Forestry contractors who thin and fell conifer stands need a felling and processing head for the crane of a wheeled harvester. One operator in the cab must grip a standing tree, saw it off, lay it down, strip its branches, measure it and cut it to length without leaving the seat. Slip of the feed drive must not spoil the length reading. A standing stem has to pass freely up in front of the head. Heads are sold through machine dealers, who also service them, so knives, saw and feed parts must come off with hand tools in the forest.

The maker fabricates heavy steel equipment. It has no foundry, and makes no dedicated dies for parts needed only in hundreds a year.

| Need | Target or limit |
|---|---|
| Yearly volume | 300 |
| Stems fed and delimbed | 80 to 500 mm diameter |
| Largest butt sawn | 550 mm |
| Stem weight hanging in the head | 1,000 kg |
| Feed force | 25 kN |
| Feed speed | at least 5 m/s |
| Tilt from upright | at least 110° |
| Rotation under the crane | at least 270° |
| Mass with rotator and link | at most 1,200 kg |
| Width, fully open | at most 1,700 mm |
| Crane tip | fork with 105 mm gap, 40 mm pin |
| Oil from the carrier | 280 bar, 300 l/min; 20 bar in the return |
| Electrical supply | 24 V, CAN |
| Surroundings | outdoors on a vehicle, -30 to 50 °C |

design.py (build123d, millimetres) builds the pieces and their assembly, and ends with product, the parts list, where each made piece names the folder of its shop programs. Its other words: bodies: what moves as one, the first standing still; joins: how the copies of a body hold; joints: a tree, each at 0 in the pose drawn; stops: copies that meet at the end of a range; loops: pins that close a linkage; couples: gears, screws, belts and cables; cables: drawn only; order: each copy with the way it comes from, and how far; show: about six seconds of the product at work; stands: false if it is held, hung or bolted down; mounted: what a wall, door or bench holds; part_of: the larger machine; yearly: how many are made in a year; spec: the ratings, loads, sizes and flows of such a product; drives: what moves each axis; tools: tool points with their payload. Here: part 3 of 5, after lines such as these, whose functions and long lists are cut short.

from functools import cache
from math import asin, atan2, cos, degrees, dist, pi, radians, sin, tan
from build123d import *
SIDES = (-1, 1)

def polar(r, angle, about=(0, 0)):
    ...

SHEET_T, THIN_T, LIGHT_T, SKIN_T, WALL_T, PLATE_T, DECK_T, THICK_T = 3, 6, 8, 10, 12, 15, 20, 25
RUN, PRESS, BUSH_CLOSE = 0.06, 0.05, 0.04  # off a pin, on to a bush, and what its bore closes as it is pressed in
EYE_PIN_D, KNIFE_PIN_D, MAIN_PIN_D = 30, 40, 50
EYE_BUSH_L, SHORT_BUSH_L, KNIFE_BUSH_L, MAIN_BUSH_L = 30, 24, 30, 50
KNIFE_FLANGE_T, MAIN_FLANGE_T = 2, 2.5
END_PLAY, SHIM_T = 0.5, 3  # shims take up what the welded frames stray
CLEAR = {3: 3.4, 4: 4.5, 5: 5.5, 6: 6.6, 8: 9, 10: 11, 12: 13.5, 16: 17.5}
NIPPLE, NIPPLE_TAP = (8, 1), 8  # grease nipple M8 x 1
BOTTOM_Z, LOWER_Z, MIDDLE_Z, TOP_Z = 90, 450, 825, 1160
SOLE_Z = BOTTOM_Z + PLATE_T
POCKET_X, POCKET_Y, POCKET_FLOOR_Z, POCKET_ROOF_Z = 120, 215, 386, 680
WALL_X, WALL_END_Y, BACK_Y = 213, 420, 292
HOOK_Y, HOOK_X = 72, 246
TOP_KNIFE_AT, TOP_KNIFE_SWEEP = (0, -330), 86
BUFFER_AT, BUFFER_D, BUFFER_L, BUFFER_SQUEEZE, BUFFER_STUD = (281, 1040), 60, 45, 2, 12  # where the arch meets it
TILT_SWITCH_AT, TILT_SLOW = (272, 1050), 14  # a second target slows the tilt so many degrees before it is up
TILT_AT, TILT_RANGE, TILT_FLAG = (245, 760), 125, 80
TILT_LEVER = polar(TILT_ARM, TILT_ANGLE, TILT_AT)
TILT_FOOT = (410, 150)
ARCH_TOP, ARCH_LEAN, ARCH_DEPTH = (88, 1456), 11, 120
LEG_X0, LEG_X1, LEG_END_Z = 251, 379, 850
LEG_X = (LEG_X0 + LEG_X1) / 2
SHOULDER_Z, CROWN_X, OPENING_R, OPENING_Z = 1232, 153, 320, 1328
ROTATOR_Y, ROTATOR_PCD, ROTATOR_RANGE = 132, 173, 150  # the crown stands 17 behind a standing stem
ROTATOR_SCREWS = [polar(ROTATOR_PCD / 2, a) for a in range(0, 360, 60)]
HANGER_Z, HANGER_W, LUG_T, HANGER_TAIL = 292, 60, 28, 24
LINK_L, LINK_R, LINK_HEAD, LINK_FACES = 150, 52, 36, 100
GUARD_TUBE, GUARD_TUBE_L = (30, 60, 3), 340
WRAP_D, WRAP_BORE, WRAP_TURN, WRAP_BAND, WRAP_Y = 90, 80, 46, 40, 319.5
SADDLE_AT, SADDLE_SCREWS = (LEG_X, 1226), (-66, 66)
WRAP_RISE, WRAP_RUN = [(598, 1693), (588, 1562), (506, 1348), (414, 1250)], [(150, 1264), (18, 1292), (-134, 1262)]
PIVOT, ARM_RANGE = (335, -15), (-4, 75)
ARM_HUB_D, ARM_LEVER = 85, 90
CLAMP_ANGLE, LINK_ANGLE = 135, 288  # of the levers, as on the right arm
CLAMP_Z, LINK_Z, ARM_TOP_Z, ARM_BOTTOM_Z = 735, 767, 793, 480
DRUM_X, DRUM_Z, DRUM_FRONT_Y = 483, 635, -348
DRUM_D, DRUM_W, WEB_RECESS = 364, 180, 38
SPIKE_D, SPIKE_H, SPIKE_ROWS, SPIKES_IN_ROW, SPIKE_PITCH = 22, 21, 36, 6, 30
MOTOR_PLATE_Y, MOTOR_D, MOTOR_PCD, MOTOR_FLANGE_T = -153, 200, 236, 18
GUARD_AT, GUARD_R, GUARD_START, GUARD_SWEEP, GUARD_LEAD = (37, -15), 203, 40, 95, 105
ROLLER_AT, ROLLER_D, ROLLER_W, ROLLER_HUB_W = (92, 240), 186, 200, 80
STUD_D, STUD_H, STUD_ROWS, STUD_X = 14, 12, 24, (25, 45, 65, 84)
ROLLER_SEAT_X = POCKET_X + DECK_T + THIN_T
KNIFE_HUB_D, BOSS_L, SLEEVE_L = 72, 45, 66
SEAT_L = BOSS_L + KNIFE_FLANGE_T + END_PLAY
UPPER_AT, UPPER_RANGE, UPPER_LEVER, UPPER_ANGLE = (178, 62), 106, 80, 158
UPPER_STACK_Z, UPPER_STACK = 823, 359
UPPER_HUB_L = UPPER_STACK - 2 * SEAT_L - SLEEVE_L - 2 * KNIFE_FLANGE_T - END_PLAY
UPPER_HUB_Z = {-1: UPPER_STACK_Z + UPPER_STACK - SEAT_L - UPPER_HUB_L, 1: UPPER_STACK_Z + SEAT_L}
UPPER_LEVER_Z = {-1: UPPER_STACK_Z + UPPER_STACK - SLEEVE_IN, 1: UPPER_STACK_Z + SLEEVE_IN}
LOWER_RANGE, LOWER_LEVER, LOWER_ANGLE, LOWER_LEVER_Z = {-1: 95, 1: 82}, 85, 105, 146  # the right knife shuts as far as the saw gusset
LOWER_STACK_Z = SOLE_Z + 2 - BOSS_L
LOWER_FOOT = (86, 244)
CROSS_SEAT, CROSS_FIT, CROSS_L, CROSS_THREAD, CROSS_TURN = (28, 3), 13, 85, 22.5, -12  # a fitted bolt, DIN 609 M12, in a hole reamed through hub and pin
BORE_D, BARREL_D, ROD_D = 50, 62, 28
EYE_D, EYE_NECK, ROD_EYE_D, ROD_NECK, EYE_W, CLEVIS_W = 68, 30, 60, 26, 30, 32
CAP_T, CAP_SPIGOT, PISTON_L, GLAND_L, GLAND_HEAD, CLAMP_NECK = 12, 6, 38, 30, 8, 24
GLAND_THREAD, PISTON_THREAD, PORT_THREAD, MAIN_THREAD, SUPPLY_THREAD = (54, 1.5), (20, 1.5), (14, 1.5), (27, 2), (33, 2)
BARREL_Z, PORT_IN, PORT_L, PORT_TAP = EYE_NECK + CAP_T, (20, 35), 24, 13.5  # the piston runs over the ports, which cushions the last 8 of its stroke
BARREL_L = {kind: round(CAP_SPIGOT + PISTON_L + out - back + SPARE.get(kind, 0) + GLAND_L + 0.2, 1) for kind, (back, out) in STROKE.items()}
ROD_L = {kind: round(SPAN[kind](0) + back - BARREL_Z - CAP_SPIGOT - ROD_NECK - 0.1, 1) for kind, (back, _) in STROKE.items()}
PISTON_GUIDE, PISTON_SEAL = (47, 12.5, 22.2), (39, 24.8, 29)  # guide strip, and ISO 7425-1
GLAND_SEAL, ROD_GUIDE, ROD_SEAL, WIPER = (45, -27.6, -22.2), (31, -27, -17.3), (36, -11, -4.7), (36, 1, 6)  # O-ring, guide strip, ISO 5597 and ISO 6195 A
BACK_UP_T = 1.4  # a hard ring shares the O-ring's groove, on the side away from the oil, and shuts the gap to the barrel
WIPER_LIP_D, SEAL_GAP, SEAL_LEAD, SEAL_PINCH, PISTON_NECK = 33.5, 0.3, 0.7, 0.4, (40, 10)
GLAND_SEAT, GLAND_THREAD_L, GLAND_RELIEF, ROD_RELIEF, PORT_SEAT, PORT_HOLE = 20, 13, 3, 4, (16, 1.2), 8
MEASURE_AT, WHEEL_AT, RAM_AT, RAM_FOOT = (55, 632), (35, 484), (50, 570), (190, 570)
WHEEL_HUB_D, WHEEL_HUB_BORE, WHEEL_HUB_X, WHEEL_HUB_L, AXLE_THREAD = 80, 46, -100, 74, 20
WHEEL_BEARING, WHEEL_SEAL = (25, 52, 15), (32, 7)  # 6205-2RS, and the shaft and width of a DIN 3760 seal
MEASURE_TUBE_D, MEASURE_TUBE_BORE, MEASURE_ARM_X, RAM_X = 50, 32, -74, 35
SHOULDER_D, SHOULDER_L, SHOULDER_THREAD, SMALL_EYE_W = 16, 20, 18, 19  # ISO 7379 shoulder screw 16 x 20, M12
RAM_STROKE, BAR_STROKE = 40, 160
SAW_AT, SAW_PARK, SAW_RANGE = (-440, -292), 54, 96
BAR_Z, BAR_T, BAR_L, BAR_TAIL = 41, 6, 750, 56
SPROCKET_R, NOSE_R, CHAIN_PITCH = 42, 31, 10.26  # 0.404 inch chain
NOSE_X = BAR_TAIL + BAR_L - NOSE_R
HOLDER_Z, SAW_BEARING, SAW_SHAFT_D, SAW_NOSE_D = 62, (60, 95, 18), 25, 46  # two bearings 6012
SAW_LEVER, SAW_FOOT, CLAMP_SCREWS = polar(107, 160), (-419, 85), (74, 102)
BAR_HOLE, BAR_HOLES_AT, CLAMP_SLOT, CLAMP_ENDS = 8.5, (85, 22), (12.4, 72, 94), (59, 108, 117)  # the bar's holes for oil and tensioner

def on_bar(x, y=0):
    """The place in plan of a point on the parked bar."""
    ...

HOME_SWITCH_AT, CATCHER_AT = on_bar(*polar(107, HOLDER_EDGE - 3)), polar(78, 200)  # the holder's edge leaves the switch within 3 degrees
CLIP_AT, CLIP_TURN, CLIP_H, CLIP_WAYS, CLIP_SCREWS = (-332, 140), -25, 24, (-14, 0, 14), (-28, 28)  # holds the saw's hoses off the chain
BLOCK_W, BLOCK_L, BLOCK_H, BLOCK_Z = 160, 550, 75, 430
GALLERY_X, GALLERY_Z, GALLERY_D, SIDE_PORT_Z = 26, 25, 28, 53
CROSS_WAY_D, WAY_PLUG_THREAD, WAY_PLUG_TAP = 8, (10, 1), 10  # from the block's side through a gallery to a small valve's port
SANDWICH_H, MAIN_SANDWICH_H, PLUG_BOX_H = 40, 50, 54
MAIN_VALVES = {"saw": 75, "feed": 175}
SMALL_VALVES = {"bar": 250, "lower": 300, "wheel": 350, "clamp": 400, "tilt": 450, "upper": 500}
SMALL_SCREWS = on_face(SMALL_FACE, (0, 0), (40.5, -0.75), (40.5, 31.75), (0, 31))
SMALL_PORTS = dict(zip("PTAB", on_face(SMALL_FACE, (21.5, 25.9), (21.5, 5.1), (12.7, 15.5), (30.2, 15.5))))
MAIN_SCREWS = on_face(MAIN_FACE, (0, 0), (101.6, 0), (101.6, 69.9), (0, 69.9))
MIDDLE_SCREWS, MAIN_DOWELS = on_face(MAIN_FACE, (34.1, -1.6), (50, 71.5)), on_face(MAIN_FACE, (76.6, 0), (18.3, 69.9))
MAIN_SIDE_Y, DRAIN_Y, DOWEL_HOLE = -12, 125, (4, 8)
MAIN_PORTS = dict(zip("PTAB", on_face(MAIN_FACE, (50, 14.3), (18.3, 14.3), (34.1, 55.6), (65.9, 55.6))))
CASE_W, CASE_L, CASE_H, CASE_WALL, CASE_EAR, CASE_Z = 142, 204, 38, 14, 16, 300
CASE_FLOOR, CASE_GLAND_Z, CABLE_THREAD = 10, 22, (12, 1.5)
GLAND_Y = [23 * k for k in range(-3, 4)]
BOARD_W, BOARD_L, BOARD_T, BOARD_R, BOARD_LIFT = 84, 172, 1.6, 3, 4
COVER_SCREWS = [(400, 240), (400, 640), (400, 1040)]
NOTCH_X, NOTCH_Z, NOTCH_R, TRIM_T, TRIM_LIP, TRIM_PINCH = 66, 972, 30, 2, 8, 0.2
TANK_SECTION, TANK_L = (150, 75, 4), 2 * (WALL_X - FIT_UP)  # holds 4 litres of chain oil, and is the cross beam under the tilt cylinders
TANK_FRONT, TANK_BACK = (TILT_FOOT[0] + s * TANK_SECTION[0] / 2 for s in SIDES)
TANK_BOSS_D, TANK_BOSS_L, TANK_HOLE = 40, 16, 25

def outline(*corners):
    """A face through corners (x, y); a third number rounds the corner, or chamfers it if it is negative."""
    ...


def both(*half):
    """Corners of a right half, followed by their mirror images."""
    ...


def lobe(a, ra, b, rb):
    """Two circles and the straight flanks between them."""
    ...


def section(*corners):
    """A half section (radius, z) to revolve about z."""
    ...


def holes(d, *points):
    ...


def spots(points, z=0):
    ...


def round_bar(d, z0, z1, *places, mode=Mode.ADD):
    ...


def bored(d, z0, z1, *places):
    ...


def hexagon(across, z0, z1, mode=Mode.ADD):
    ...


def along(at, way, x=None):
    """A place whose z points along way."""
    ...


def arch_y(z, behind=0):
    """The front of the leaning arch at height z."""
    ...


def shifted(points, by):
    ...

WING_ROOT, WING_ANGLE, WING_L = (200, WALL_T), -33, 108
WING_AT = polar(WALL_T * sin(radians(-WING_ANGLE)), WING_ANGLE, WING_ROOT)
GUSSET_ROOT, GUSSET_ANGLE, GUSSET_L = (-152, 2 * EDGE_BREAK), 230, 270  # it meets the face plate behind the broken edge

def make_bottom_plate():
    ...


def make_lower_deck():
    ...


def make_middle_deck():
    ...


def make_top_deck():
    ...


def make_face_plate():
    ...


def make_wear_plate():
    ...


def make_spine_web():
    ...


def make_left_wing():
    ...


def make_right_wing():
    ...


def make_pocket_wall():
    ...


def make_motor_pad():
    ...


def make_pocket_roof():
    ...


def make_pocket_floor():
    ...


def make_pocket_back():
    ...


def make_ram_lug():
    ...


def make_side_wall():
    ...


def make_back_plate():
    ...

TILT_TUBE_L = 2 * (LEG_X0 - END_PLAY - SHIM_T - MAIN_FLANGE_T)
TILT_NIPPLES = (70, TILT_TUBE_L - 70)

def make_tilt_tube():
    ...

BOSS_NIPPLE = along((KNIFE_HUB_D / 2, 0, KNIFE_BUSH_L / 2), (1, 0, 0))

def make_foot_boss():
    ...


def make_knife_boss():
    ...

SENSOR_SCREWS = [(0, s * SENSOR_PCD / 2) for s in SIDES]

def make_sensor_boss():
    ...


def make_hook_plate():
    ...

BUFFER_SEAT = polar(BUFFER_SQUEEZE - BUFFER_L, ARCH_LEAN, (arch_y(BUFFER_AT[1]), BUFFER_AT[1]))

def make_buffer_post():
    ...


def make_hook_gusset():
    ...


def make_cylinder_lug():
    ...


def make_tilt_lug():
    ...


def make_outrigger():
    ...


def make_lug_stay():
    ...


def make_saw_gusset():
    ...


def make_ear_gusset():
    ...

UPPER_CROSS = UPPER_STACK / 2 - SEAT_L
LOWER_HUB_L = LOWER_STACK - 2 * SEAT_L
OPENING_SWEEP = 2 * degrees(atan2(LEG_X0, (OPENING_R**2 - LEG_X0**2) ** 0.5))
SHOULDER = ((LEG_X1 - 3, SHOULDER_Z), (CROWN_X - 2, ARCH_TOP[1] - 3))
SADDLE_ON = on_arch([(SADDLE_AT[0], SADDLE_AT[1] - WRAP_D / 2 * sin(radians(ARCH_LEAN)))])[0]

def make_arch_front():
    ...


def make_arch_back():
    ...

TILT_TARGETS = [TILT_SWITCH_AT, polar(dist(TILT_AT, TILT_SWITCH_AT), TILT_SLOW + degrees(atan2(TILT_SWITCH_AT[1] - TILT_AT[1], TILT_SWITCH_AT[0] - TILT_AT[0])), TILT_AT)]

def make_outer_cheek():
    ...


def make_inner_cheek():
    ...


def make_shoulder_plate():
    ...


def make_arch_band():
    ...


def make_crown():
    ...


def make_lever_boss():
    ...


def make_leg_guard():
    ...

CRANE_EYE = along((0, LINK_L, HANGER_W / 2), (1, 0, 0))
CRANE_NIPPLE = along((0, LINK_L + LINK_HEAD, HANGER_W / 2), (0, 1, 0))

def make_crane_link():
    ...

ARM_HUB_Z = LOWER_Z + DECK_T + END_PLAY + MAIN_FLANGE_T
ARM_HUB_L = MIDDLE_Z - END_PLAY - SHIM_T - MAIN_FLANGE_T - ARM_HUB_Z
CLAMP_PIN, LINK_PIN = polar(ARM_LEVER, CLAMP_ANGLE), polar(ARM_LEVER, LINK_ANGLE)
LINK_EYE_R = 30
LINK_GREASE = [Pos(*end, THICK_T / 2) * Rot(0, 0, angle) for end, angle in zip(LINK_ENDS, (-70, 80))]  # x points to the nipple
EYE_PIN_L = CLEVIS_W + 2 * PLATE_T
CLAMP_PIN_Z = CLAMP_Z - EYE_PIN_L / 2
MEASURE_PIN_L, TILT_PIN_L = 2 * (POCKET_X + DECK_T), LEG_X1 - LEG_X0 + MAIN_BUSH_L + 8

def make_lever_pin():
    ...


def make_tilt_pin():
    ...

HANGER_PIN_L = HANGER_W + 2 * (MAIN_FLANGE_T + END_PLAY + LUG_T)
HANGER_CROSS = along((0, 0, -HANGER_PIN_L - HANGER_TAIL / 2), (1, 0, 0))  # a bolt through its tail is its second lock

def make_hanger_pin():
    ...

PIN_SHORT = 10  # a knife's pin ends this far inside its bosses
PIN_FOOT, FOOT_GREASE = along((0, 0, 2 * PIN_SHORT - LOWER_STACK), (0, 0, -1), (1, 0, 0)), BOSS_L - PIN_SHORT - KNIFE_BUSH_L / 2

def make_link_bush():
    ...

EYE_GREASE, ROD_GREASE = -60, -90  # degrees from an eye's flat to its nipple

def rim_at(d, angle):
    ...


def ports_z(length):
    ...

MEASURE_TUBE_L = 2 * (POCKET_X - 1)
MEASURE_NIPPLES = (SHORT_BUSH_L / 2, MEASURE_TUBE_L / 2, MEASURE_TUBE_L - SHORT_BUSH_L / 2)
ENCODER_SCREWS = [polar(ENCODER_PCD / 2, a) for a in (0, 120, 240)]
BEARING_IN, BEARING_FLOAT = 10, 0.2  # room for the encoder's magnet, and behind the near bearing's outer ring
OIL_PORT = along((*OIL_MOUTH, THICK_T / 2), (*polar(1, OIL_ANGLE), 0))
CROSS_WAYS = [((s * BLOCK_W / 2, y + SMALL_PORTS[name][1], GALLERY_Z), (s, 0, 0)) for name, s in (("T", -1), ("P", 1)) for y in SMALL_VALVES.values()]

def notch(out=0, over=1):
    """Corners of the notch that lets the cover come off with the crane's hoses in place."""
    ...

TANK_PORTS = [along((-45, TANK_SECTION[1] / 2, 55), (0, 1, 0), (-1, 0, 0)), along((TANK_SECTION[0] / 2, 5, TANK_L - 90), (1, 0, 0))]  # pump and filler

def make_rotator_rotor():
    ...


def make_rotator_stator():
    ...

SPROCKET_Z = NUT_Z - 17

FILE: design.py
@cache
def make_saw_motor_shaft():
    with BuildPart() as shaft:
        revolve(section((4, SPROCKET_Z + 0.5), ((SAW_SHAFT_D - RUN) / 2, SPROCKET_Z + 0.5), ((SAW_SHAFT_D - RUN) / 2, SPROCKET_Z + 16),
            (14.9, SPROCKET_Z + 16), (14.9, 124.9), (0, 124.9), (0, SPROCKET_Z + 20), (4, SPROCKET_Z + 20)), Axis.Z)
        with Locations((SAW_SHAFT_D / 2, 0, SPROCKET_Z + 8.5)):
            Box(6, 8 - RUN, 13)
    return shaft.part


@cache
def make_sprocket():
    with BuildPart() as sprocket:
        revolve(section((4.5, -4), (20, -4), (20, 6), (SPROCKET_R, 6), (SPROCKET_R, 16), (SAW_SHAFT_D / 2, 16), (SAW_SHAFT_D / 2, 0), (4.5, 0)), Axis.Z)
        with Locations((SAW_SHAFT_D / 2, 0, 8)):
            Box(6.6, 8, 16, mode=Mode.SUBTRACT)
    return sprocket.part


@cache
def make_saw_bar():
    with BuildPart() as bar:
        with BuildSketch():
            add(lobe((0, 0), SPROCKET_R - 0.3, (NOSE_X, 0), NOSE_R - 0.3))
            holes(2 * BAR_TAIL, (0, 0))
            add(lobe((0, 0), 6.5, (CLAMP_SCREWS[1] + 14, 0), 6.5), mode=Mode.SUBTRACT)  # open, so that the bar slides off its slackened bolts
            holes(BAR_HOLE, *((BAR_HOLES_AT[0], s * BAR_HOLES_AT[1]) for s in SIDES))
        extrude(amount=BAR_T)
        with Locations((BAR_HOLES_AT[0], BAR_HOLES_AT[1] + 11, BAR_T / 2)):
            Box(4, 22, 2, mode=Mode.SUBTRACT)  # from the oil hole to the chain's groove
        bored(2 * NOSE_R + 2, 1.9, BAR_T - 1.9, Pos(NOSE_X, 0))
        round_bar(20, 0, BAR_T, Pos(NOSE_X, 0))
    return bar.part


@cache
def make_nose_sprocket():
    with BuildPart() as nose:
        revolve(section((10.05, 2), (NOSE_R, 2), (NOSE_R, BAR_T - 2), (10.05, BAR_T - 2)), Axis.Z)
    return nose.part


@cache
def make_saw_chain():
    taper = degrees(atan2(SPROCKET_R - NOSE_R, NOSE_X))
    with BuildPart() as chain:
        with BuildSketch():
            add(lobe((0, 0), SPROCKET_R + 7, (NOSE_X, 0), NOSE_R + 7))
            for s in SIDES:
                cutter = outline((-9 * s, 0), (7 * s, 0), (9 * s, 7 * s), (-9 * s, 5 * s))
                add([Rot(0, 0, -s * taper) * Pos(4 * CHAIN_PITCH * k, s * (SPROCKET_R + 6)) * cutter for k in range(1, int(NOSE_X / (4 * CHAIN_PITCH)))])
            add(lobe((0, 0), SPROCKET_R, (NOSE_X, 0), NOSE_R), mode=Mode.SUBTRACT)
        extrude(amount=BAR_T + 2)
    return chain.part


def ring(bore, d, width):
    revolve(section((bore / 2, 0), (d / 2, 0), (d / 2, width), (bore / 2, width)), Axis.Z)


@cache
def make_saw_bearing_inner():
    with BuildPart() as part:
        ring(SAW_BEARING[0], 71, SAW_BEARING[2])
    return part.part


@cache
def make_saw_bearing_outer():
    with BuildPart() as part:
        ring(71.1, SAW_BEARING[1], SAW_BEARING[2])
    return part.part


@cache
def make_wheel_bearing_inner():
    with BuildPart() as part:
        ring(WHEEL_BEARING[0], 33.6, WHEEL_BEARING[2])
    return part.part


@cache
def make_wheel_bearing_outer():
    with BuildPart() as part:
        ring(33.7, WHEEL_BEARING[1], WHEEL_BEARING[2])
    return part.part


@cache
def make_board_spacer():
    with BuildPart() as spacer:
        ring(3.2, 6, BOARD_LIFT)
    return spacer.part


@cache
def make_lock_nut():
    with BuildPart() as nut:  # KM12
        revolve(section((30, 0), (40, 0), (40, 8), (35, 11), (30, 11)), Axis.Z)
        with PolarLocations(40, 4):
            Box(6, 7, 30, mode=Mode.SUBTRACT)
    return nut.part


def small_eye():
    round_bar(32, -SMALL_EYE_W / 2, SMALL_EYE_W / 2, Rot(90, 0, 0))
    bored(SHOULDER_D + 0.05, -SMALL_EYE_W, SMALL_EYE_W, Rot(90, 0, 0))


DEAD_L = 54  # of a bought cylinder's barrel: eye, cap, piston and gland


def small_barrel(d, bore, rod_d, stroke, ports):
    length = stroke + DEAD_L
    revolve(section((0, 10), (8, 10), (8, 18), (d / 2, 18, -2), (d / 2, length, -2), (rod_d / 2 + 0.05, length),
        (rod_d / 2 + 0.05, length - 14), (bore / 2, length - 14), (bore / 2, 26), (0, 26)), Axis.Z)
    small_eye()
    round_bar(16, -14, 22, *ports)
    bored(bore, 26, length - 14)
    bored(rod_d + 0.1, 26, length)


def small_rod(bore, rod_d, stroke, span):
    length = round(span - stroke - 25.9, 1)
    revolve(section((0, -length), (bore / 2 - 0.05, -length), (bore / 2 - 0.05, 14 - length), (rod_d / 2, 14 - length), (rod_d / 2, -10), (0, -10)), Axis.Z)
    small_eye()


BAR_PORTS = [along((24, 0, z), (1, 0, -1.5)) for z in (45, BAR_STROKE + 28)]
RAM_PORTS = [along((20, 0, z), (1, 0, 0)) for z in (36, RAM_STROKE + 40)]


@cache
def make_bar_cylinder_barrel():
    with BuildPart() as part:
        small_barrel(42, 32, 18, BAR_STROKE, BAR_PORTS)
    return part.part


@cache
def make_bar_cylinder_rod():
    with BuildPart() as part:
        small_rod(32, 18, BAR_STROKE, dist(SAW_FOOT, on_bar(*SAW_LEVER)))
    return part.part


@cache
def make_wheel_ram_barrel():
    with BuildPart() as part:
        small_barrel(35, 25, 14, RAM_STROKE, RAM_PORTS)
    return part.part


@cache
def make_wheel_ram_rod():
    with BuildPart() as part:
        small_rod(25, 14, RAM_STROKE, dist(RAM_FOOT, RAM_AT))
    return part.part


ENCODER_T, SENSOR_T = 12, 20
ENCODER_PLUG = along((*polar(30, -60), 6), (*polar(1, -60), 0))
SENSOR_PLUG = along((24, 0, 11), (1, 0, 0))


@cache
def make_encoder_body():
    with BuildPart() as body:
        revolve(section((0, 0), (40, 0), (40, ENCODER_T, -2), (0, ENCODER_T)), Axis.Z)
        round_bar(10, 0, 24, ENCODER_PLUG)
        round_bar(11, 36, 44, along((0, 0, ENCODER_T / 2), (-1, 0, 0)))  # blanks its second outlet
        bored(CLEAR[5], 0, ENCODER_T, *spots(ENCODER_SCREWS))
        bored(10, 6, ENCODER_T, *spots(ENCODER_SCREWS))
    return body.part


@cache
def make_encoder_magnet():
    with BuildPart() as magnet:  # its head clamps the axle in the bearings
        round_bar(32, 0, 3)
        hexagon(19, 3, BEARING_IN - 1)
        round_bar(10, -16, 0)
    return magnet.part


@cache
def make_angle_sensor_body():
    with BuildPart() as body:
        revolve(section((0, 0), (35, 0), (35, 6), (23, 6), (23, SENSOR_T, 3), (0, SENSOR_T)), Axis.Z)
        round_bar(14, -4, 20, SENSOR_PLUG)
        bored(CLEAR[5], 0, 6, *spots(SENSOR_SCREWS))
    return body.part


@cache
def make_angle_sensor_magnet():
    with BuildPart() as magnet:
        hexagon(19, 0, PIN_SHORT - 1)
        round_bar(8, -12, 0)
    return magnet.part


SWITCH_L = 46


@cache
def make_proximity_switch():
    with BuildPart() as switch:
        round_bar(12, -15.5, SWITCH_L - 15.5)
        hexagon(17, 0, 4)
    return switch.part


@cache
def make_buffer():
    with BuildPart() as buffer:
        revolve(section((0, -BUFFER_STUD), (6, -BUFFER_STUD), (6, 0), (BUFFER_D / 2, 0), (BUFFER_D / 2, BUFFER_L, 3), (0, BUFFER_L)), Axis.Z)
    return buffer.part


@cache
def make_shim_pack():
    with BuildPart() as pack:
        ring(MAIN_PIN_D + 0.2, 76, SHIM_T)
    return pack.part


@cache
def make_hose_clip():
    with BuildPart() as clip:
        with BuildSketch():
            RectangleRounded(2 * CLIP_SCREWS[1] + 16, 24, 3)
            holes(CLEAR[6], *((x, 0) for x in CLIP_SCREWS))
        extrude(amount=CLIP_H)
        bored(10, -13, 13, *(along((x, 0, CLIP_H / 2), (0, 1, 0)) for x in CLIP_WAYS))
    return clip.part


def solenoids(z):
    """The body of a directional valve of size 6, with two coils and their plug box."""
    extrude(Pos(0, 0, z) * outline(*both((34, -23, 3), (34, 23, 3))), 42)
    round_bar(40, -100, 100, along((0, 0, z + 22), (1, 0, 0)))
    round_bar(16, -108, 108, along((0, 0, z + 22), (1, 0, 0)))  # manual overrides
    extrude(Pos(0, 0, z) * outline(*both((45, -9, 3), (45, 9, 3))), PLUG_BOX_H)


@cache
def make_small_valve():
    with BuildPart() as valve:
        solenoids(0)
        bored(CLEAR[5], 0, 42, *spots(SMALL_SCREWS))
        bored(9.5, 42, 70, *spots(SMALL_SCREWS))
        for p in SMALL_PORTS.values():
            bored(7, 0, 12, Pos(*p))
    return valve.part


def sandwich(*cartridges):
    """A sandwich plate of size 6; each cartridge is (diameter, from x, to x)."""
    extrude(outline(*both((34, -23, 3), (34, 23, 3))), SANDWICH_H)
    for cartridge in cartridges:
        round_bar(*cartridge, along((0, 0, SANDWICH_H / 2), (1, 0, 0)))
    bored(CLEAR[5], 0, SANDWICH_H, *spots(SMALL_SCREWS))
    bored(7, 0, SANDWICH_H, *spots(SMALL_PORTS.values()))


@cache
def make_reducing_valve():
    with BuildPart() as valve:
        sandwich((32, 34, 84), (18, 84, 104))
    return valve.part


GRIP_PLUG = along((112, 0, SANDWICH_H / 2), (1, 0, 0))


@cache
def make_grip_valve():
    with BuildPart() as valve:
        sandwich((27, 34, 46), (38, 46, 98), (14, 98, GRIP_PLUG.position.X))
    return valve.part


@cache
def make_shock_valve():
    with BuildPart() as valve:
        sandwich((30, -80, 80), (18, -98, 98))
    return valve.part


@cache
def make_motor_shock_valve():
    with BuildPart() as valve:
        extrude(outline(*MAIN_BODY), MAIN_SANDWICH_H)
        for d, start, end in ((36, -78, 107), (20, -92, 121)):
            round_bar(d, start, end, along((0, 0, MAIN_SANDWICH_H / 2), (1, 0, 0)))
        for d, points in ((CLEAR[10], MAIN_SCREWS), (CLEAR[6], MIDDLE_SCREWS), (17, MAIN_PORTS.values())):
            bored(d, 0, MAIN_SANDWICH_H, *spots(points))
        round_bar(3, -4, 0, *spots(MAIN_DOWELS))
    return valve.part


PUMP_PILOT, PUMP_OUTLET = Pos(0, 0, 84), along((38, 0, 40), (1, 0, 0))


@cache
def make_oil_pump():
    with BuildPart() as pump:
        round_bar(8, -82, -15)  # dip tube
        round_bar(MAIN_THREAD[0], -15, 0)
        hexagon(36, 0, 12)
        round_bar(34, 12, 62)
        round_bar(16, -24, 0, PUMP_PILOT, PUMP_OUTLET)
    return pump.part


@cache
def make_edge_trim():
    with BuildPart() as trim:
        with BuildSketch(Plane.XY.offset(-TRIM_T)):
            add(outline(*notch(TRIM_LIP, 0)))
            add(outline(*notch(-TRIM_T)), mode=Mode.SUBTRACT)
        extrude(amount=SHEET_T + 2 * TRIM_T)
        with BuildSketch(Plane.XY.offset(TRIM_PINCH)):
            add(outline(*notch(TRIM_LIP + 1)))
            add(outline(*notch(0, 2)), mode=Mode.SUBTRACT)
        extrude(amount=SHEET_T - 2 * TRIM_PINCH, mode=Mode.SUBTRACT)
    return trim.part


MAIN_VALVE_H, MAIN_BODY, MAIN_SEATS = 76, [(-50, -46, 6), (79, -46, 6), (79, 46, 6), (-50, 46, 6)], {10: 36, 6: 31}


@cache
def make_main_valve():
    with BuildPart() as valve:
        extrude(outline(*MAIN_BODY), MAIN_VALVE_H)
        round_bar(56, -82, 108, along((0, 0, 42), (1, 0, 0)))
        solenoids(MAIN_VALVE_H)
        for d, head, points in ((10, 18, MAIN_SCREWS), (6, 11, MIDDLE_SCREWS)):
            bored(CLEAR[d], 0, MAIN_SEATS[d], *spots(points))
            bored(head, MAIN_SEATS[d], MAIN_VALVE_H + 50, *spots(points))
        for p in MAIN_PORTS.values():
            bored(17, 0, 25, Pos(*p))
    return valve.part


FITTING_L = 40
TWIN_ENDS = [along((s * 12, 0, 54), (0, 0, 1)) for s in SIDES]
SUPPLY_END = along((70, 0, 46), (1, 0, 0))
ELBOW_END, TEE_ENDS = along((60, 0, 42), (1, 0, 0)), [along((s * 60, 0, 64), (s, 0, 0)) for s in (1, -1)]


@cache
def make_hose_fitting():
    with BuildPart() as fitting:
        round_bar(PORT_THREAD[0], -11, 0)
        hexagon(19, 0, 12)
        round_bar(20, 12, FITTING_L)
        bored(8, -11, FITTING_L)
    return fitting.part


ADAPTER_END = along((22, 0, 21), (1, 0, 0))


@cache
def make_elbow_adapter():
    with BuildPart() as adapter:
        round_bar(PORT_THREAD[0], -11, 0)
        hexagon(19, 0, 10)
        extrude(Pos(0, 0, 10) * outline((-11, -11, 3), (ADAPTER_END.position.X, -11), (ADAPTER_END.position.X, 11), (-11, 11, 3)), 22)
        bored(8, -11, 25)
        bored(8, -22, 0, ADAPTER_END)
        bored(PORT_THREAD[0], -PORT_TAP, 0, ADAPTER_END)
    return adapter.part


@cache
def make_twin_fitting():
    with BuildPart() as fitting:
        round_bar(PORT_THREAD[0], -11, 0)
        hexagon(19, 0, 10)
        extrude(Pos(0, 0, 10) * lobe((-12, 0), 11, (12, 0), 11), 18)
        bored(8, -11, 20)
        for end in TWIN_ENDS:
            round_bar(20, -28, 0, end)
            bored(8, -38, 0, end)
        bored(7, -12, 12, along((0, 0, 18), (1, 0, 0)))
    return fitting.part


def elbow(ends, size=MAIN_THREAD, d=36, bore=19):
    top = ends[-1].position.Z
    round_bar(size[0], -15, 0)
    hexagon(d - 2, 0, 16)
    revolve(section((0, 16), (d / 2, 16), (d / 2, top + d / 2, 10), (0, top + d / 2)), Axis.Z)
    for end in ends:
        round_bar(d - 1, -abs(end.position.X), 0, end)
    bored(bore, -15, top + bore / 2 - 1.5)
    for end in ends:
        bored(bore - 1, -abs(end.position.X), 0, end)


@cache
def make_supply_elbow():
    with BuildPart() as fitting:
        elbow([SUPPLY_END], SUPPLY_THREAD, 44, 25)
    return fitting.part


@cache
def make_main_elbow():
    with BuildPart() as fitting:
        elbow([ELBOW_END])
    return fitting.part


@cache
def make_main_tee():
    with BuildPart() as fitting:
        elbow(TEE_ENDS)
    return fitting.part


@cache
def make_screw_plug(d):
    with BuildPart() as plug:  # DIN 908
        round_bar(d, -16, 0)
        round_bar(d + 6, 0, 5)
        hexagon(17, -4, 5, Mode.SUBTRACT)
    return plug.part


@cache
def make_way_plug():
    with BuildPart() as plug:  # DIN 908
        round_bar(WAY_PLUG_THREAD[0], -8, 0)
        round_bar(14, 0, 3)
        hexagon(5, -2, 3, Mode.SUBTRACT)
    return plug.part


@cache
def make_grease_nipple():
    with BuildPart() as nipple:  # DIN 71412
        round_bar(NIPPLE[0], -6, 0)
        hexagon(9, 0, 4)
        revolve(section((0, 4), (2.3, 4), (2.3, 7), (3.3, 8.5), (2.3, 11), (0, 11)), Axis.Z)
    return nipple.part


@cache
def make_cable_gland():
    with BuildPart() as gland:
        round_bar(12, -8, 0)
        hexagon(15, 0, 3.5)
        revolve(section((0, 3.5), (6, 3.5), (6, 5.5), (8.3, 5.5), (8.3, 17), (6, 22), (0, 22)), Axis.Z)
        bored(6.5, -8, 22)
    return gland.part


def wrap_line():
    halves = (([*WRAP_RISE, SADDLE_AT], [(0, 0, -1), (-1, 0, 0)]), ([SADDLE_AT, *WRAP_RUN], [(-1, 0, 0), (-1, 0, -0.3)]))
    return Wire([Edge.make_spline([Vector(x, WRAP_Y, z) for x, z in points], [Vector(w) for w in ways]) for points, ways in halves])


@cache
def make_spiral_wrap():
    line = wrap_line()
    count = int((line.length - WRAP_BAND) / WRAP_TURN * 12)

    def rim(d, ahead):
        places = [(k * WRAP_TURN / 12 + ahead) / line.length for k in range(count + 1)]
        hoops = [Plane(line.position_at(u), x_dir=(0, 1, 0), z_dir=line.tangent_at(u)) for u in places]
        return Edge.make_spline([hoop.from_local_coords((*polar(d / 2, 30 * k), 0)) for k, hoop in enumerate(hoops)], parameters=list(range(count + 1)))

    rims = [rim(WRAP_D, 0), rim(WRAP_D, WRAP_BAND), rim(WRAP_BORE, WRAP_BAND), rim(WRAP_BORE, 0)]
    sides = [Face.make_surface_from_curves(a, b) for a, b in zip(rims, rims[1:] + rims[:1])]
    ends = [Face.make_surface_from_curves(Edge.make_line(rims[0] @ u, rims[1] @ u), Edge.make_line(rims[3] @ u, rims[2] @ u)) for u in (0, 1)]
    with BuildPart() as wrap:
        add(Solid(Shell(sides + ends)).fix())
    return wrap.part


@cache
def make_saddle():
    r, t, end = WRAP_D / 2 + 0.5, 4, SADDLE_SCREWS[1] + 12
    with BuildPart() as saddle:  # DIN 1593
        with BuildSketch(Plane.YZ):
            add(outline(*both((end, 0), (end, t), (r + t, t, 3), (r + t, 2 * r + t, r + t))))
            add(outline(*both((r, -1), (r, 2 * r, r))), mode=Mode.SUBTRACT)
        extrude(amount=12, both=True)
        bored(CLEAR[8], 0, t, *(Pos(0, y) for y in SADDLE_SCREWS))
    return saddle.part


@cache
def make_o_ring(bore):
    with BuildPart() as seal:
        Torus(bore / 2 + 1.5, 1.5)
    return seal.part


@cache
def make_back_up_ring():
    with BuildPart() as back_up:
        ring(GLAND_SEAL[0], BORE_D, BACK_UP_T)
    return back_up.part


@cache
def make_guide_ring(on_piston):
    floor, z0, z1 = PISTON_GUIDE if on_piston else ROD_GUIDE
    with BuildPart() as guide:  # a strip that is wound into its groove
        ring(*((floor, BORE_D - RUN) if on_piston else (ROD_D, floor)), z1 - z0 - 0.2)
    return guide.part


@cache
def make_piston_seal():
    floor, z0, z1 = PISTON_SEAL
    with BuildPart() as seal:
        ring(floor - 2 * SEAL_PINCH, BORE_D + 2 * SEAL_PINCH, z1 - z0 - 0.8)
    return seal.part


@cache
def make_rod_seal():
    heel, back, lips = ROD_SEAL[2] - ROD_SEAL[1] - 0.6, ROD_SEAL[0] / 2, (ROD_D / 2 - SEAL_PINCH, ROD_SEAL[0] / 2 + SEAL_PINCH)
    with BuildPart() as seal:  # its lips look toward the oil
        revolve(section((lips[0], 0), (lips[0] + 1.4, 0), (sum(lips) / 2, 2.5), (lips[1] - 1.4, 0), (lips[1], 0), (back - 0.1, heel), (ROD_D / 2 + 0.1, heel)), Axis.Z)
    return seal.part


@cache
def make_wiper():
    foot, back, neck = WIPER[2] - WIPER[1] - 0.2, WIPER[0] / 2, WIPER_LIP_D / 2 - 0.2
    with BuildPart() as wiper:
        revolve(section((ROD_D / 2 + 0.6, 0), (back, 0), (back, foot), (neck, foot), (ROD_D / 2 + 0.6, foot + 2.5), (ROD_D / 2 - SEAL_PINCH, foot + 2.5), (ROD_D / 2 + 0.6, foot)), Axis.Z)
    return wiper.part


@cache
def make_shaft_seal():
    (shaft, wide), r = WHEEL_SEAL, WHEEL_BEARING[1] / 2 + 0.15
    with BuildPart() as seal:
        revolve(section((r - 2, 0), (r, 0), (r, wide), (shaft / 2 + 1, wide), (shaft / 2 - SEAL_PINCH, 2), (shaft / 2 + 2, 1), (shaft / 2 + 3, wide - 2), (r - 2, wide - 2)), Axis.Z)
    return seal.part

@cache
def make_cap_screw(d, length):
    head = {3: 5.5, 4: 7, 5: 8.5, 6: 10, 8: 13, 10: 16, 12: 18, 16: 24}[d]
    with BuildPart() as screw:  # ISO 4762
        revolve(section((0, -length), (d / 2, -length, -min(0.6, 0.12 * d)), (d / 2, 0), (head / 2, 0), (head / 2, d, -0.09 * d), (0, d)), Axis.Z)
        hexagon(0.82 * d, 0.45 * d, d, Mode.SUBTRACT)
    return screw.part


@cache
def make_hex_bolt(d, length):
    with BuildPart() as bolt:  # ISO 4017
        revolve(section((0, -length), (d / 2, -length, -0.6), (d / 2, 0), (0, 0)), Axis.Z)
        hexagon({8: 13, 10: 16, 12: 18}[d], 0, {8: 5.3, 10: 6.4, 12: 7.5}[d])
    return bolt.part


@cache
def make_fitted_bolt():
    r, shank = CROSS_FIT / 2, CROSS_L - CROSS_THREAD
    with BuildPart() as bolt:  # DIN 609
        revolve(section((0, -CROSS_L), (6, -CROSS_L, -0.6), (6, -shank), (r, -shank, -0.4), (r, 0), (0, 0)), Axis.Z)
        hexagon(18, 0, 7.5)
    return bolt.part


@cache
def make_nylon_nut(d):
    across, body, high = {10: (16, 8.4, 11.4), 12: (18, 10.8, 14.4)}[d]
    with BuildPart() as nut:  # ISO 7040
        hexagon(across, 0, body)
        revolve(section((0, body), (across / 2 - 0.5, body), (across / 2 - 1.6, high), (0, high)), Axis.Z)
        bored(d, 0, high)
    return nut.part


@cache
def make_countersunk_screw(d, length):
    head = 1.12 * d
    with BuildPart() as screw:  # ISO 10642
        revolve(section((0, -length), (d / 2, -length, -1), (d / 2, d / 2 - head), (head, 0), (0, 0)), Axis.Z)
        hexagon(d - 4, -4.4, 0, Mode.SUBTRACT)
    return screw.part


@cache
def make_button_screw():
    with BuildPart() as screw:  # ISO 7380 M10 x 16
        revolve(section((0, -16), (5, -16, -0.6), (5, 0), (8.75, 0), (8.75, 0.8), (7.5, 3), (3.6, 5.5), (0, 5.5)), Axis.Z)
        hexagon(6, 2.2, 5.5, Mode.SUBTRACT)
    return screw.part


@cache
def make_shoulder_screw():
    with BuildPart() as screw:  # ISO 7379; the shoulder bears on z = 0
        revolve(section((0, -SHOULDER_THREAD), (6, -SHOULDER_THREAD, -0.6), (6, 0), (SHOULDER_D / 2, 0), (SHOULDER_D / 2, SHOULDER_L),
            (12, SHOULDER_L), (12, SHOULDER_L + 11, -0.6), (0, SHOULDER_L + 11)), Axis.Z)
        hexagon(8, SHOULDER_L + 5, SHOULDER_L + 11, Mode.SUBTRACT)
    return screw.part


# ---- Places

UP, DOWN, FRONT, REAR, LEFT, RIGHT = (0, 0, 1), (0, 0, -1), (0, -1, 0), (0, 1, 0), (-1, 0, 0), (1, 0, 0)
FLIP = Rot(180, 0, 0)


def lying(s, z, t, at=(0, 0), turn=0):
    """A level plate as drawn for the right side, turned over for the left."""
    return Pos(s * at[0], at[1], z) * Rot(0, 0, s * turn) * (Location() if s > 0 else Pos(0, 0, t) * Rot(0, 180, 0))


def standing(s, at, heading, t, z=0):
    """An upright plate whose x runs along heading; its thickness lies to the right of that, and is mirrored on the left side."""
    x, y = polar(1, heading)
    place = along((s * at[0], at[1], z), (y, -s * x, 0), (s * x, y, 0))
    return place if s > 0 else place * Pos(0, 0, -t)


def leaning(behind):
    return along((0, arch_y(ARCH_TOP[1], behind), ARCH_TOP[1]), (0, *polar(1, 180 + ARCH_LEAN)), RIGHT)


def plan(s, point, z):
    return (s * point[0], point[1], z)


def level(s, angle):
    return plan(s, polar(1, angle), 0)


def z_of(place):
    return tuple(round(v, 6) for v in Plane(place).z_dir)


def at_of(place):
    return [round(v, 4) for v in place.position]


def upright(s, point, z, way=UP, angle=0):
    return along(plan(s, point, z), way, level(s, angle))


def across(x, point, way, angle=0):
    return along((x, *point), (way, 0, 0), (0, *polar(1, angle)))


CLEVIS = (-EYE_PIN_L / 2, CLEVIS_W / 2)
UPPER_PIN, LOWER_PIN = polar(UPPER_LEVER, UPPER_ANGLE, UPPER_AT), polar(LOWER_LEVER, LOWER_ANGLE, PIVOT)
CLAMP_END = shifted([CLAMP_PIN], PIVOT)[0]
ROTATOR = Pos(0, ROTATOR_Y, ARCH_TOP[1])
SADDLE = leaning(SKIN_T + ARCH_DEPTH + LIGHT_T) * Pos(*SADDLE_ON) * FLIP
HANGER = ROTATOR * along((0, HANGER_W / 2, HANGER_Z), FRONT, RIGHT)
SAW = Pos(*SAW_AT)
BAR = SAW * Rot(0, 0, SAW_PARK)
SAW_PIN = on_bar(*SAW_LEVER)
WHEEL = across(WHEEL_HUB_X, WHEEL_AT, 1)
ROLLER = across(0, ROLLER_AT, 1, 90)
ROLLER_MOTORS = [across(s * ROLLER_SEAT_X, ROLLER_AT, s, -90 * s) for s in SIDES]
FEED_MOTORS = [along((s * DRUM_X, MOTOR_PLATE_Y, DRUM_Z), FRONT, (s, 0, 0)) for s in SIDES]
SHELLS = [motor * Pos(0, 0, MOTOR_PLATE_Y - DRUM_FRONT_Y - DRUM_W) for motor in FEED_MOTORS]
BLOCK, CASE = (along((0, BACK_Y + SKIN_T, z), REAR, LEFT) for z in (BLOCK_Z, CASE_Z))
TANK = across(-TANK_L / 2, (TILT_FOOT[0], SOLE_Z + TANK_SECTION[1] / 2), 1)
TANK_BOSSES = [TANK * port for port in TANK_PORTS]
PUMP, FILLER = (boss * Pos(0, 0, TANK_BOSS_L) * Rot(0, 0, turn) for boss, turn in zip(TANK_BOSSES, (-65, 0)))
TOP_KNIFE = Pos(*TOP_KNIFE_AT, TOP_Z + PLATE_T) * Rot(0, 0, 90 - TOP_KNIFE_SWEEP / 2)
SENSORS = [upright(s, UPPER_AT, UPPER_STACK_Z + UPPER_STACK, UP, 90) for s in SIDES]
SPIKE_ROW = [shell * Rot(0, 0, 360 * (k + 0.5) / SPIKE_ROWS) * along((DRUM_D / 2, 0, DRUM_W / 2), RIGHT, UP) for shell in SHELLS for k in range(SPIKE_ROWS)]
STUD_ROW = [ROLLER * Rot(0, 0, 180 * k / STUD_ROWS) * along((ROLLER_D / 2, 0, 0), RIGHT, UP) for k in range(2 * STUD_ROWS)]


def cylinder(foot, head, axis):
    """The places of a cylinder's two eyes; its ports look along axis x stroke."""
    way = (Vector(head) - Vector(foot)).normalized()
    return tuple(along(end, way, Vector(axis).cross(way)) for end in (foot, head))


# Each upper knife's cylinder stands on the other knife's pin. Name: (foot, head, kind)
CYLINDERS = {
    **{f"{n} upper knife": (*cylinder(plan(-s, UPPER_AT, UPPER_LEVER_Z[s]), plan(s, UPPER_PIN, UPPER_LEVER_Z[s]), (0, 0, s)), "upper")
        for n, s in zip(("left", "right"), SIDES)},
    **{f"{n} lower knife": (*cylinder(plan(s, LOWER_FOOT, LOWER_LEVER_Z), plan(s, LOWER_PIN, LOWER_LEVER_Z), (0, 0, s)), "lower")
        for n, s in zip(("left", "right"), SIDES)},
    **{f"{n} tilt": (*cylinder((s * LEG_X, *TILT_FOOT), (s * LEG_X, *TILT_LEVER), RIGHT), "tilt") for n, s in zip(("left", "right"), SIDES)},
    "clamp": (*cylinder(plan(-1, CLAMP_END, CLAMP_Z), plan(1, CLAMP_END, CLAMP_Z), UP), "clamp"),
}
FEET = [c[0] for c in CYLINDERS.values()]
PISTONS = [head * Pos(0, 0, -ROD_NECK - ROD_L[kind]) for _, head, kind in CYLINDERS.values()]
BARRELS = [(foot * Pos(0, 0, BARREL_Z + CLAMP_NECK * (kind == "clamp")), BARREL_L[kind]) for foot, _, kind in CYLINDERS.values()]
GLANDS = [base * Pos(0, 0, length) for base, length in BARRELS]
PORTS = [base * along((BARREL_D / 2 - PORT_SEAT[1], 0, z), RIGHT) for base, length in BARRELS for z in ports_z(length)]
GREASE_SIDE = {"upper": (-1, -1), "lower": (-1, 1), "tilt": (-1, -1), "clamp": (1, 1)}  # 1 where the foot's or the head's nipple is on the side of the ports
FOOT_EYES = [foot * along((0, 0, 0), (0, -GREASE_SIDE[kind][0], 0), UP) for foot, _, kind in CYLINDERS.values()]
HEAD_EYES = [head * along((0, 0, 0), (0, GREASE_SIDE[kind][1], 0), DOWN) for _, head, kind in CYLINDERS.values()]
BAR_CYLINDER = cylinder(*((*p, HOLDER_Z - SHOULDER_L / 2) for p in (SAW_FOOT, SAW_PIN)), UP)
WHEEL_RAM = cylinder(*((RAM_X + DECK_T + SHOULDER_L / 2, *p) for p in (RAM_FOOT, RAM_AT)), LEFT)

# Where each flagged pin is flush with its plate: z points out of the plate, x to the flag's bolt
EYE_PINS = [
    *(upright(s, UPPER_PIN, UPPER_LEVER_Z[s] + s * EYE_PIN_L / 2, (0, 0, s), UPPER_ANGLE + 180) for s in SIDES),
    *(upright(s, LOWER_PIN, LOWER_LEVER_Z + EYE_PIN_L / 2, UP, LOWER_ANGLE + 180) for s in SIDES),
    *(upright(s, LOWER_FOOT, LOWER_LEVER_Z + EYE_PIN_L / 2, UP, 180) for s in SIDES),
    *(across(s * (LEG_X + EYE_PIN_L / 2), TILT_FOOT, s) for s in SIDES),
    upright(-1, CLAMP_END, CLAMP_PIN_Z, DOWN, CLAMP_ANGLE + 180),
    upright(-1, shifted([LINK_PIN], PIVOT)[0], ARM_TOP_Z + PLATE_T, UP, 30),
]
CLAMP_PINS = [upright(1, CLAMP_END, CLAMP_PIN_Z, DOWN, CLAMP_ANGLE + 180)]
LEVER_PINS = [across(s * LEG_X1, TILT_LEVER, s, 135) for s in SIDES]
MEASURE_PINS = [across(MEASURE_PIN_L / 2, MEASURE_AT, 1)]
ARM_PINS = [upright(s, PIVOT, MIDDLE_Z + DECK_T, UP, 140) for s in SIDES]
TILT_PINS = [across(s * LEG_X1, TILT_AT, s, TILT_FLAG) for s in SIDES]
HANGER_PINS = [ROTATOR * along((0, HANGER_PIN_L / 2, HANGER_Z), REAR, RIGHT)]
SMALL_FLAGS, LARGE_FLAGS = EYE_PINS + CLAMP_PINS + LEVER_PINS + MEASURE_PINS, ARM_PINS + TILT_PINS + HANGER_PINS

UPPER_HUBS = [upright(s, UPPER_AT, UPPER_HUB_Z[s] + (s < 0) * UPPER_HUB_L, (0, 0, s), CROSS_TURN) for s in SIDES]
LOWER_HUBS = [upright(s, PIVOT, LOWER_STACK_Z + SEAT_L) for s in SIDES]
ARM_HUBS = [upright(s, PIVOT, ARM_HUB_Z, UP, 170) for s in SIDES]
TILT_TUBE = across(-TILT_TUBE_L / 2, TILT_AT, 1, -90)
MEASURE_TUBE = across(-MEASURE_TUBE_L / 2, MEASURE_AT, 1, 180)
# Each boss from the face that its bush's flange lies on; x points to the nipple
KNIFE_BOSSES = [place for s in SIDES for place in (upright(s, UPPER_AT, UPPER_STACK_Z + BOSS_L, DOWN, 50), upright(s, PIVOT, LOWER_Z - BOSS_L, UP, 20))]
SENSOR_BOSSES = [upright(s, UPPER_AT, UPPER_STACK_Z + UPPER_STACK - BOSS_L, UP, -90) for s in SIDES]
FOOT_BOSSES = [upright(s, PIVOT, LOWER_STACK_Z + BOSS_L, DOWN) for s in SIDES]
LOWER_PINS = [upright(s, PIVOT, LOWER_Z - PIN_SHORT) for s in SIDES]
KNIFE_BUSHES = [
    *(boss * FLIP for boss in (*KNIFE_BOSSES, *SENSOR_BOSSES, *FOOT_BOSSES)),
    *(eye * turn * Pos(0, 0, SLEEVE_L / 2) for eye in FOOT_EYES[:2] for turn in (Location(), FLIP)),
    *(HANGER * CRANE_EYE * turn * Pos(0, 0, LINK_FACES / 2) for turn in (Location(), FLIP)),
]
MAIN_BUSHES = [tube * end for tube, length in ((ARM_HUBS[0], ARM_HUB_L), (ARM_HUBS[1], ARM_HUB_L), (TILT_TUBE, TILT_TUBE_L)) for end in (FLIP, Pos(0, 0, length))]
LINK_BUSHES = [HANGER * end for end in (FLIP, Pos(0, 0, HANGER_W))]
EYE_BUSHES = [*(eye * Rot(0, 0, ROD_GREASE) for eye in HEAD_EYES), *(eye * Rot(0, 0, EYE_GREASE) for eye in FOOT_EYES[2:])]
SHORT_BUSHES = [*(Pos(0, 0, LINK_Z) * eye for eye in LINK_GREASE), MEASURE_TUBE * Pos(0, 0, SHORT_BUSH_L / 2) * FLIP, MEASURE_TUBE * Pos(0, 0, MEASURE_TUBE_L - SHORT_BUSH_L / 2)]
SHIMS = [place * Pos(0, 0, MAIN_FLANGE_T) for place in (MAIN_BUSHES[1], MAIN_BUSHES[3], *MAIN_BUSHES[4:])]
GREASED = {  # the nipples on each copy
    **{f"Sleeve eye-{k}": [eye * rim_at(KNIFE_HUB_D, ROD_GREASE)] for k, eye in enumerate(FOOT_EYES[:2], 1)},
    **{f"Cylinder eye-{k}": [eye * rim_at(EYE_D, EYE_GREASE)] for k, eye in enumerate(FOOT_EYES[2:], 1)},
    **{f"Rod eye-{k}": [eye * rim_at(ROD_EYE_D, ROD_GREASE)] for k, eye in enumerate(HEAD_EYES, 1)},
    **{f"Knife boss-{k}": [boss * BOSS_NIPPLE] for k, boss in enumerate(KNIFE_BOSSES, 1)},
    **{f"Sensor boss-{k}": [boss * BOSS_NIPPLE] for k, boss in enumerate(SENSOR_BOSSES, 1)},
    **{f"Lower knife pin-{k}": [place * PIN_FOOT] for k, place in enumerate(LOWER_PINS, 1)},
    **{f"Arm hub-{k}": [hub * along((ARM_HUB_D / 2, 0, ARM_HUB_L / 2), RIGHT)] for k, hub in enumerate(ARM_HUBS, 1)},
    "Timing link-1": [bush * rim_at(2 * LINK_EYE_R, 0) for bush in SHORT_BUSHES[:2]],
    "Tilt tube-1": [TILT_TUBE * along((ARM_HUB_D / 2, 0, z), RIGHT) for z in TILT_NIPPLES],
    "Measuring tube-1": [MEASURE_TUBE * along((MEASURE_TUBE_D / 2, 0, z), RIGHT) for z in MEASURE_NIPPLES],
    "Crane link-1": [HANGER * CRANE_NIPPLE],
    "Hanger pin-1": [HANGER_PINS[0] * Pos(0, 0, LIGHT_T)],
}
NIPPLES = [(copy, place) for copy, places in GREASED.items() for place in places]
BUFFERS = [along((s * BUFFER_AT[0], *BUFFER_SEAT), (0, *polar(1, ARCH_LEAN)), RIGHT) for s in SIDES]
HANGER_BOLT = HANGER_PINS[0] * HANGER_CROSS
UPPER_CLAMP, CLIP = BAR * Pos(0, 0, BAR_Z + BAR_T), Pos(*CLIP_AT, BOTTOM_Z) * Rot(0, 0, CLIP_TURN) * FLIP
CROSS_SCREWS = [hub * along((KNIFE_HUB_D / 2 - CROSS_SEAT[1], 0, z), RIGHT) for hubs, z in ((UPPER_HUBS, UPPER_CROSS), (LOWER_HUBS, LOWER_HUB_L / 2)) for hub in hubs]
CROSS_NUTS = [screw * FLIP * Pos(0, 0, KNIFE_HUB_D - 2 * CROSS_SEAT[1]) for screw in CROSS_SCREWS]
SHOULDER_SCREWS = [*(across(RAM_X + DECK_T, p, 1) for p in (RAM_AT, RAM_FOOT)),
    *(along((*p, HOLDER_Z), DOWN) for p in (SAW_PIN, SAW_FOOT)), BAR * along((*CATCHER_AT, HOLDER_Z), DOWN)]
SWITCHES = [Pos(*HOME_SWITCH_AT, SOLE_Z), across(WALL_X, TILT_SWITCH_AT, -1)]


def side_port(valve, s, turn=0):
    """Port A (s = -1) or B of a valve on the block's side; x points forward, or is turned from there."""
    y = MAIN_VALVES[valve] + MAIN_SIDE_Y if valve in MAIN_VALVES else SMALL_VALVES.get(valve, DRAIN_Y)
    return BLOCK * along((s * BLOCK_W / 2, y, SIDE_PORT_Z), (s, 0, 0), DOWN) * Rot(0, 0, s * turn)


TWINS = [side_port(valve, s) for valve in ("upper", "lower", "tilt") for s in SIDES] + [side_port("drain", s) for s in SIDES] + [side_port("bar", -1)]
# Where the side wall leaves a straight fitting no room, an elbow turns it: by port
ADAPTERS = {k: along(at_of(PORTS[k] * Pos(0, 0, PORT_L)), z_of(PORTS[k]), way) for k, way in ((4, UP), (6, UP), (12, RIGHT))}
FITTINGS = [*(ADAPTERS[k] * ADAPTER_END if k in ADAPTERS else port * Pos(0, 0, PORT_L) for k, port in enumerate(PORTS)),
    *(side_port(valve, s) for valve in ("clamp", "wheel") for s in SIDES), side_port("bar", 1), BAR * Pos(0, 0, HOLDER_Z) * OIL_PORT]
ELBOWS = [side_port("saw", s, -70) for s in SIDES]
SUPPLY_ELBOWS = [BLOCK * along((s * GALLERY_X, BLOCK_L, GALLERY_Z), REAR, UP) for s in SIDES]
TEES = [side_port("feed", s) for s in SIDES]
MAIN_PLUGS = [BLOCK * along((s * GALLERY_X, 0, GALLERY_Z), FRONT) for s in SIDES]
WAY_PLUGS = [BLOCK * along(mouth, way) for mouth, way in CROSS_WAYS]
SANDWICHES = {name: BLOCK * Pos(0, y, BLOCK_H) for name, y in SMALL_VALVES.items()}
CABLE_GLANDS = [CASE * along((s * CASE_W / 2, y, CASE_GLAND_Z), (s, 0, 0)) for s in SIDES for y in GLAND_Y]
COVER_BOLTS = [across(s * (WALL_X + WALL_T + SHEET_T), p, s) for s in SIDES for p in COVER_SCREWS]
SHOULDER_WAY = (Vector(SHOULDER[1]) - Vector(SHOULDER[0])).normalized()
SHOULDER_PLATES = [along((s * SHOULDER[0][0], 0, SHOULDER[0][1]), (-SHOULDER_WAY.Y, 0, s * SHOULDER_WAY.X),
    (s * SHOULDER_WAY.X, 0, SHOULDER_WAY.Y)) * Pos(0, 0, -LIGHT_T * (s < 0)) for s in SIDES]


def blade_at(s, pivot, centre, start, z):
    return Pos(*plan(s, shifted([centre], pivot)[0], z)) * Rot(0, 0, 90 + s * (start - 90))


def guard_at(s):
    return along((s * (DRUM_X + GUARD_AT[0]), MOTOR_PLATE_Y + DECK_T, DRUM_Z + GUARD_AT[1]), FRONT, RIGHT) * Rot(0, 0, 90 + s * (GUARD_START - 90))


if __name__ == "__main__":
    assembly = Compound(children=[
        ROTATOR * make_rotator_stator(),  # Rotator stator-1
        ROTATOR * make_rotator_rotor(),  # Rotator rotor-1
        HANGER * make_crane_link(),  # Crane link-1
        *[p * make_link_bush() for p in LINK_BUSHES],  # Link bush
        *[p * make_hanger_pin() for p in HANGER_PINS],  # Hanger pin
        HANGER_BOLT * Pos(0, 0, (MAIN_PIN_D - RUN) / 2) * make_hex_bolt(10, 65),  # Hanger bolt-1
        HANGER_BOLT * FLIP * Pos(0, 0, (MAIN_PIN_D - RUN) / 2) * make_nylon_nut(10),  # Hanger nut-1
        *[ROTATOR * Pos(*p, -PLATE_T) * FLIP * make_cap_screw(16, 40) for p in ROTATOR_SCREWS],  # Rotator screw
        leaning(SKIN_T) * make_arch_front(),  # Arch front-1
        leaning(SKIN_T + ARCH_DEPTH + LIGHT_T) * make_arch_back(),  # Arch back-1
        *[standing(s, (LEG_X1 - PLATE_T, 0), 90, PLATE_T) * make_outer_cheek() for s in SIDES],  # Outer cheek
        *[standing(s, (LEG_X0, 0), 90, PLATE_T) * make_inner_cheek() for s in SIDES],  # Inner cheek
        *[p * make_shoulder_plate() for p in SHOULDER_PLATES],  # Shoulder plate
        along((0, 0, OPENING_Z - OPENING_R), FRONT, RIGHT) * Rot(0, 0, 90 - OPENING_SWEEP / 2) * make_arch_band(),  # Arch band-1
        ROTATOR * Pos(0, 0, -PLATE_T) * make_crown(),  # Crown-1
        *[across(s * x, TILT_LEVER, s * way) * make_lever_boss() for s in SIDES for x, way in ((LEG_X0 + PLATE_T, 1), (LEG_X1 - PLATE_T, -1))],  # Lever boss
        along((LEG_X1 + GUARD_TUBE[0] / 2, arch_y(1200, 45), 1200), (0, *polar(1, ARCH_LEAN - 90)), RIGHT) * make_leg_guard(),  # Leg guard-1
        SADDLE * make_saddle(),  # Wrap saddle-1
        *[SADDLE * Pos(0, y, 4) * make_hex_bolt(8, 12) for y in SADDLE_SCREWS],  # Saddle bolt
        Location() * make_spiral_wrap(),  # Spiral wrap-1
        *[p * make_tilt_pin() for p in TILT_PINS],  # Tilt pin
        *[p * make_lever_pin() for p in LEVER_PINS],  # Lever pin
        *[across(LEG_X0 + PLATE_T, p, 1) * make_cap_screw(16, 35) for p in TILT_TARGETS],  # Switch target
        Pos(0, 0, BOTTOM_Z) * make_bottom_plate(),  # Bottom plate-1
        Pos(0, 0, LOWER_Z) * make_lower_deck(),  # Lower deck-1
        Pos(0, 0, MIDDLE_Z) * make_middle_deck(),  # Middle deck-1
        Pos(0, 0, TOP_Z) * make_top_deck(),  # Top deck-1
        standing(1, (0, WALL_T), 0, WALL_T) * make_face_plate(),  # Face plate-1
        standing(1, (0, 0), 0, THIN_T) * make_wear_plate(),  # Wear plate-1
        standing(1, (-DECK_T / 2, 0), 90, DECK_T) * make_spine_web(),  # Spine web-1
        standing(-1, WING_AT, WING_ANGLE, WALL_T) * make_left_wing(),  # Left wing-1
        standing(1, WING_AT, WING_ANGLE, WALL_T) * make_right_wing(),  # Right wing-1
        *[standing(s, (POCKET_X, 0), 90, DECK_T) * make_pocket_wall() for s in SIDES],  # Pocket wall
        *[p * Pos(0, 0, -THIN_T) * make_motor_pad() for p in ROLLER_MOTORS],  # Motor pad
        Pos(0, 0, POCKET_ROOF_Z) * make_pocket_roof(),  # Pocket roof-1
        Pos(0, 0, POCKET_FLOOR_Z) * make_pocket_floor(),  # Pocket floor-1
        standing(1, (0, POCKET_Y + LIGHT_T), 0, LIGHT_T) * make_pocket_back(),  # Pocket back-1
        across(RAM_X, RAM_FOOT, 1) * make_ram_lug(),  # Ram lug-1
        *[standing(s, (WALL_X, 0), 90, WALL_T) * make_side_wall() for s in SIDES],  # Side wall
        standing(1, (0, BACK_Y + SKIN_T), 0, SKIN_T) * make_back_plate(),  # Back plate-1
        TILT_TUBE * make_tilt_tube(),  # Tilt tube-1
        *[p * make_knife_boss() for p in KNIFE_BOSSES],  # Knife boss
        *[p * make_foot_boss() for p in FOOT_BOSSES],  # Foot boss
        *[p * make_sensor_boss() for p in SENSOR_BOSSES],  # Sensor boss
        *[standing(s, (0, HOOK_Y + THICK_T), 0, THICK_T) * make_hook_plate() for s in SIDES],  # Hook plate
        *[p * make_buffer_post() for p in BUFFERS],  # Buffer post
        *[standing(s, (312, HOOK_Y), -46, LIGHT_T, MIDDLE_Z + DECK_T) * make_hook_gusset() for s in SIDES],  # Hook gusset
        *[Pos(0, 0, LOWER_LEVER_Z + z) * make_cylinder_lug() for z in CLEVIS],  # Cylinder lug
        *[standing(s, (LEG_X + x, TILT_FOOT[0]), 90, PLATE_T, TILT_FOOT[1]) * make_tilt_lug() for s in SIDES for x in CLEVIS],  # Tilt lug
        *[standing(s, (0, y), 0, PLATE_T) * make_outrigger() for s in SIDES for y in (TANK_FRONT + PLATE_T, TANK_BACK)],  # Outrigger
        *[standing(s, (LOWER_FOOT[0] - PLATE_T / 2, 0), 90, PLATE_T) * make_lug_stay() for s in SIDES],  # Lug stay
        standing(1, GUSSET_ROOT, GUSSET_ANGLE, WALL_T, SOLE_Z) * make_saw_gusset(),  # Saw gusset-1
        standing(1, (158.6, WALL_T), -12, WALL_T, SOLE_Z) * make_ear_gusset(),  # Ear gusset-1
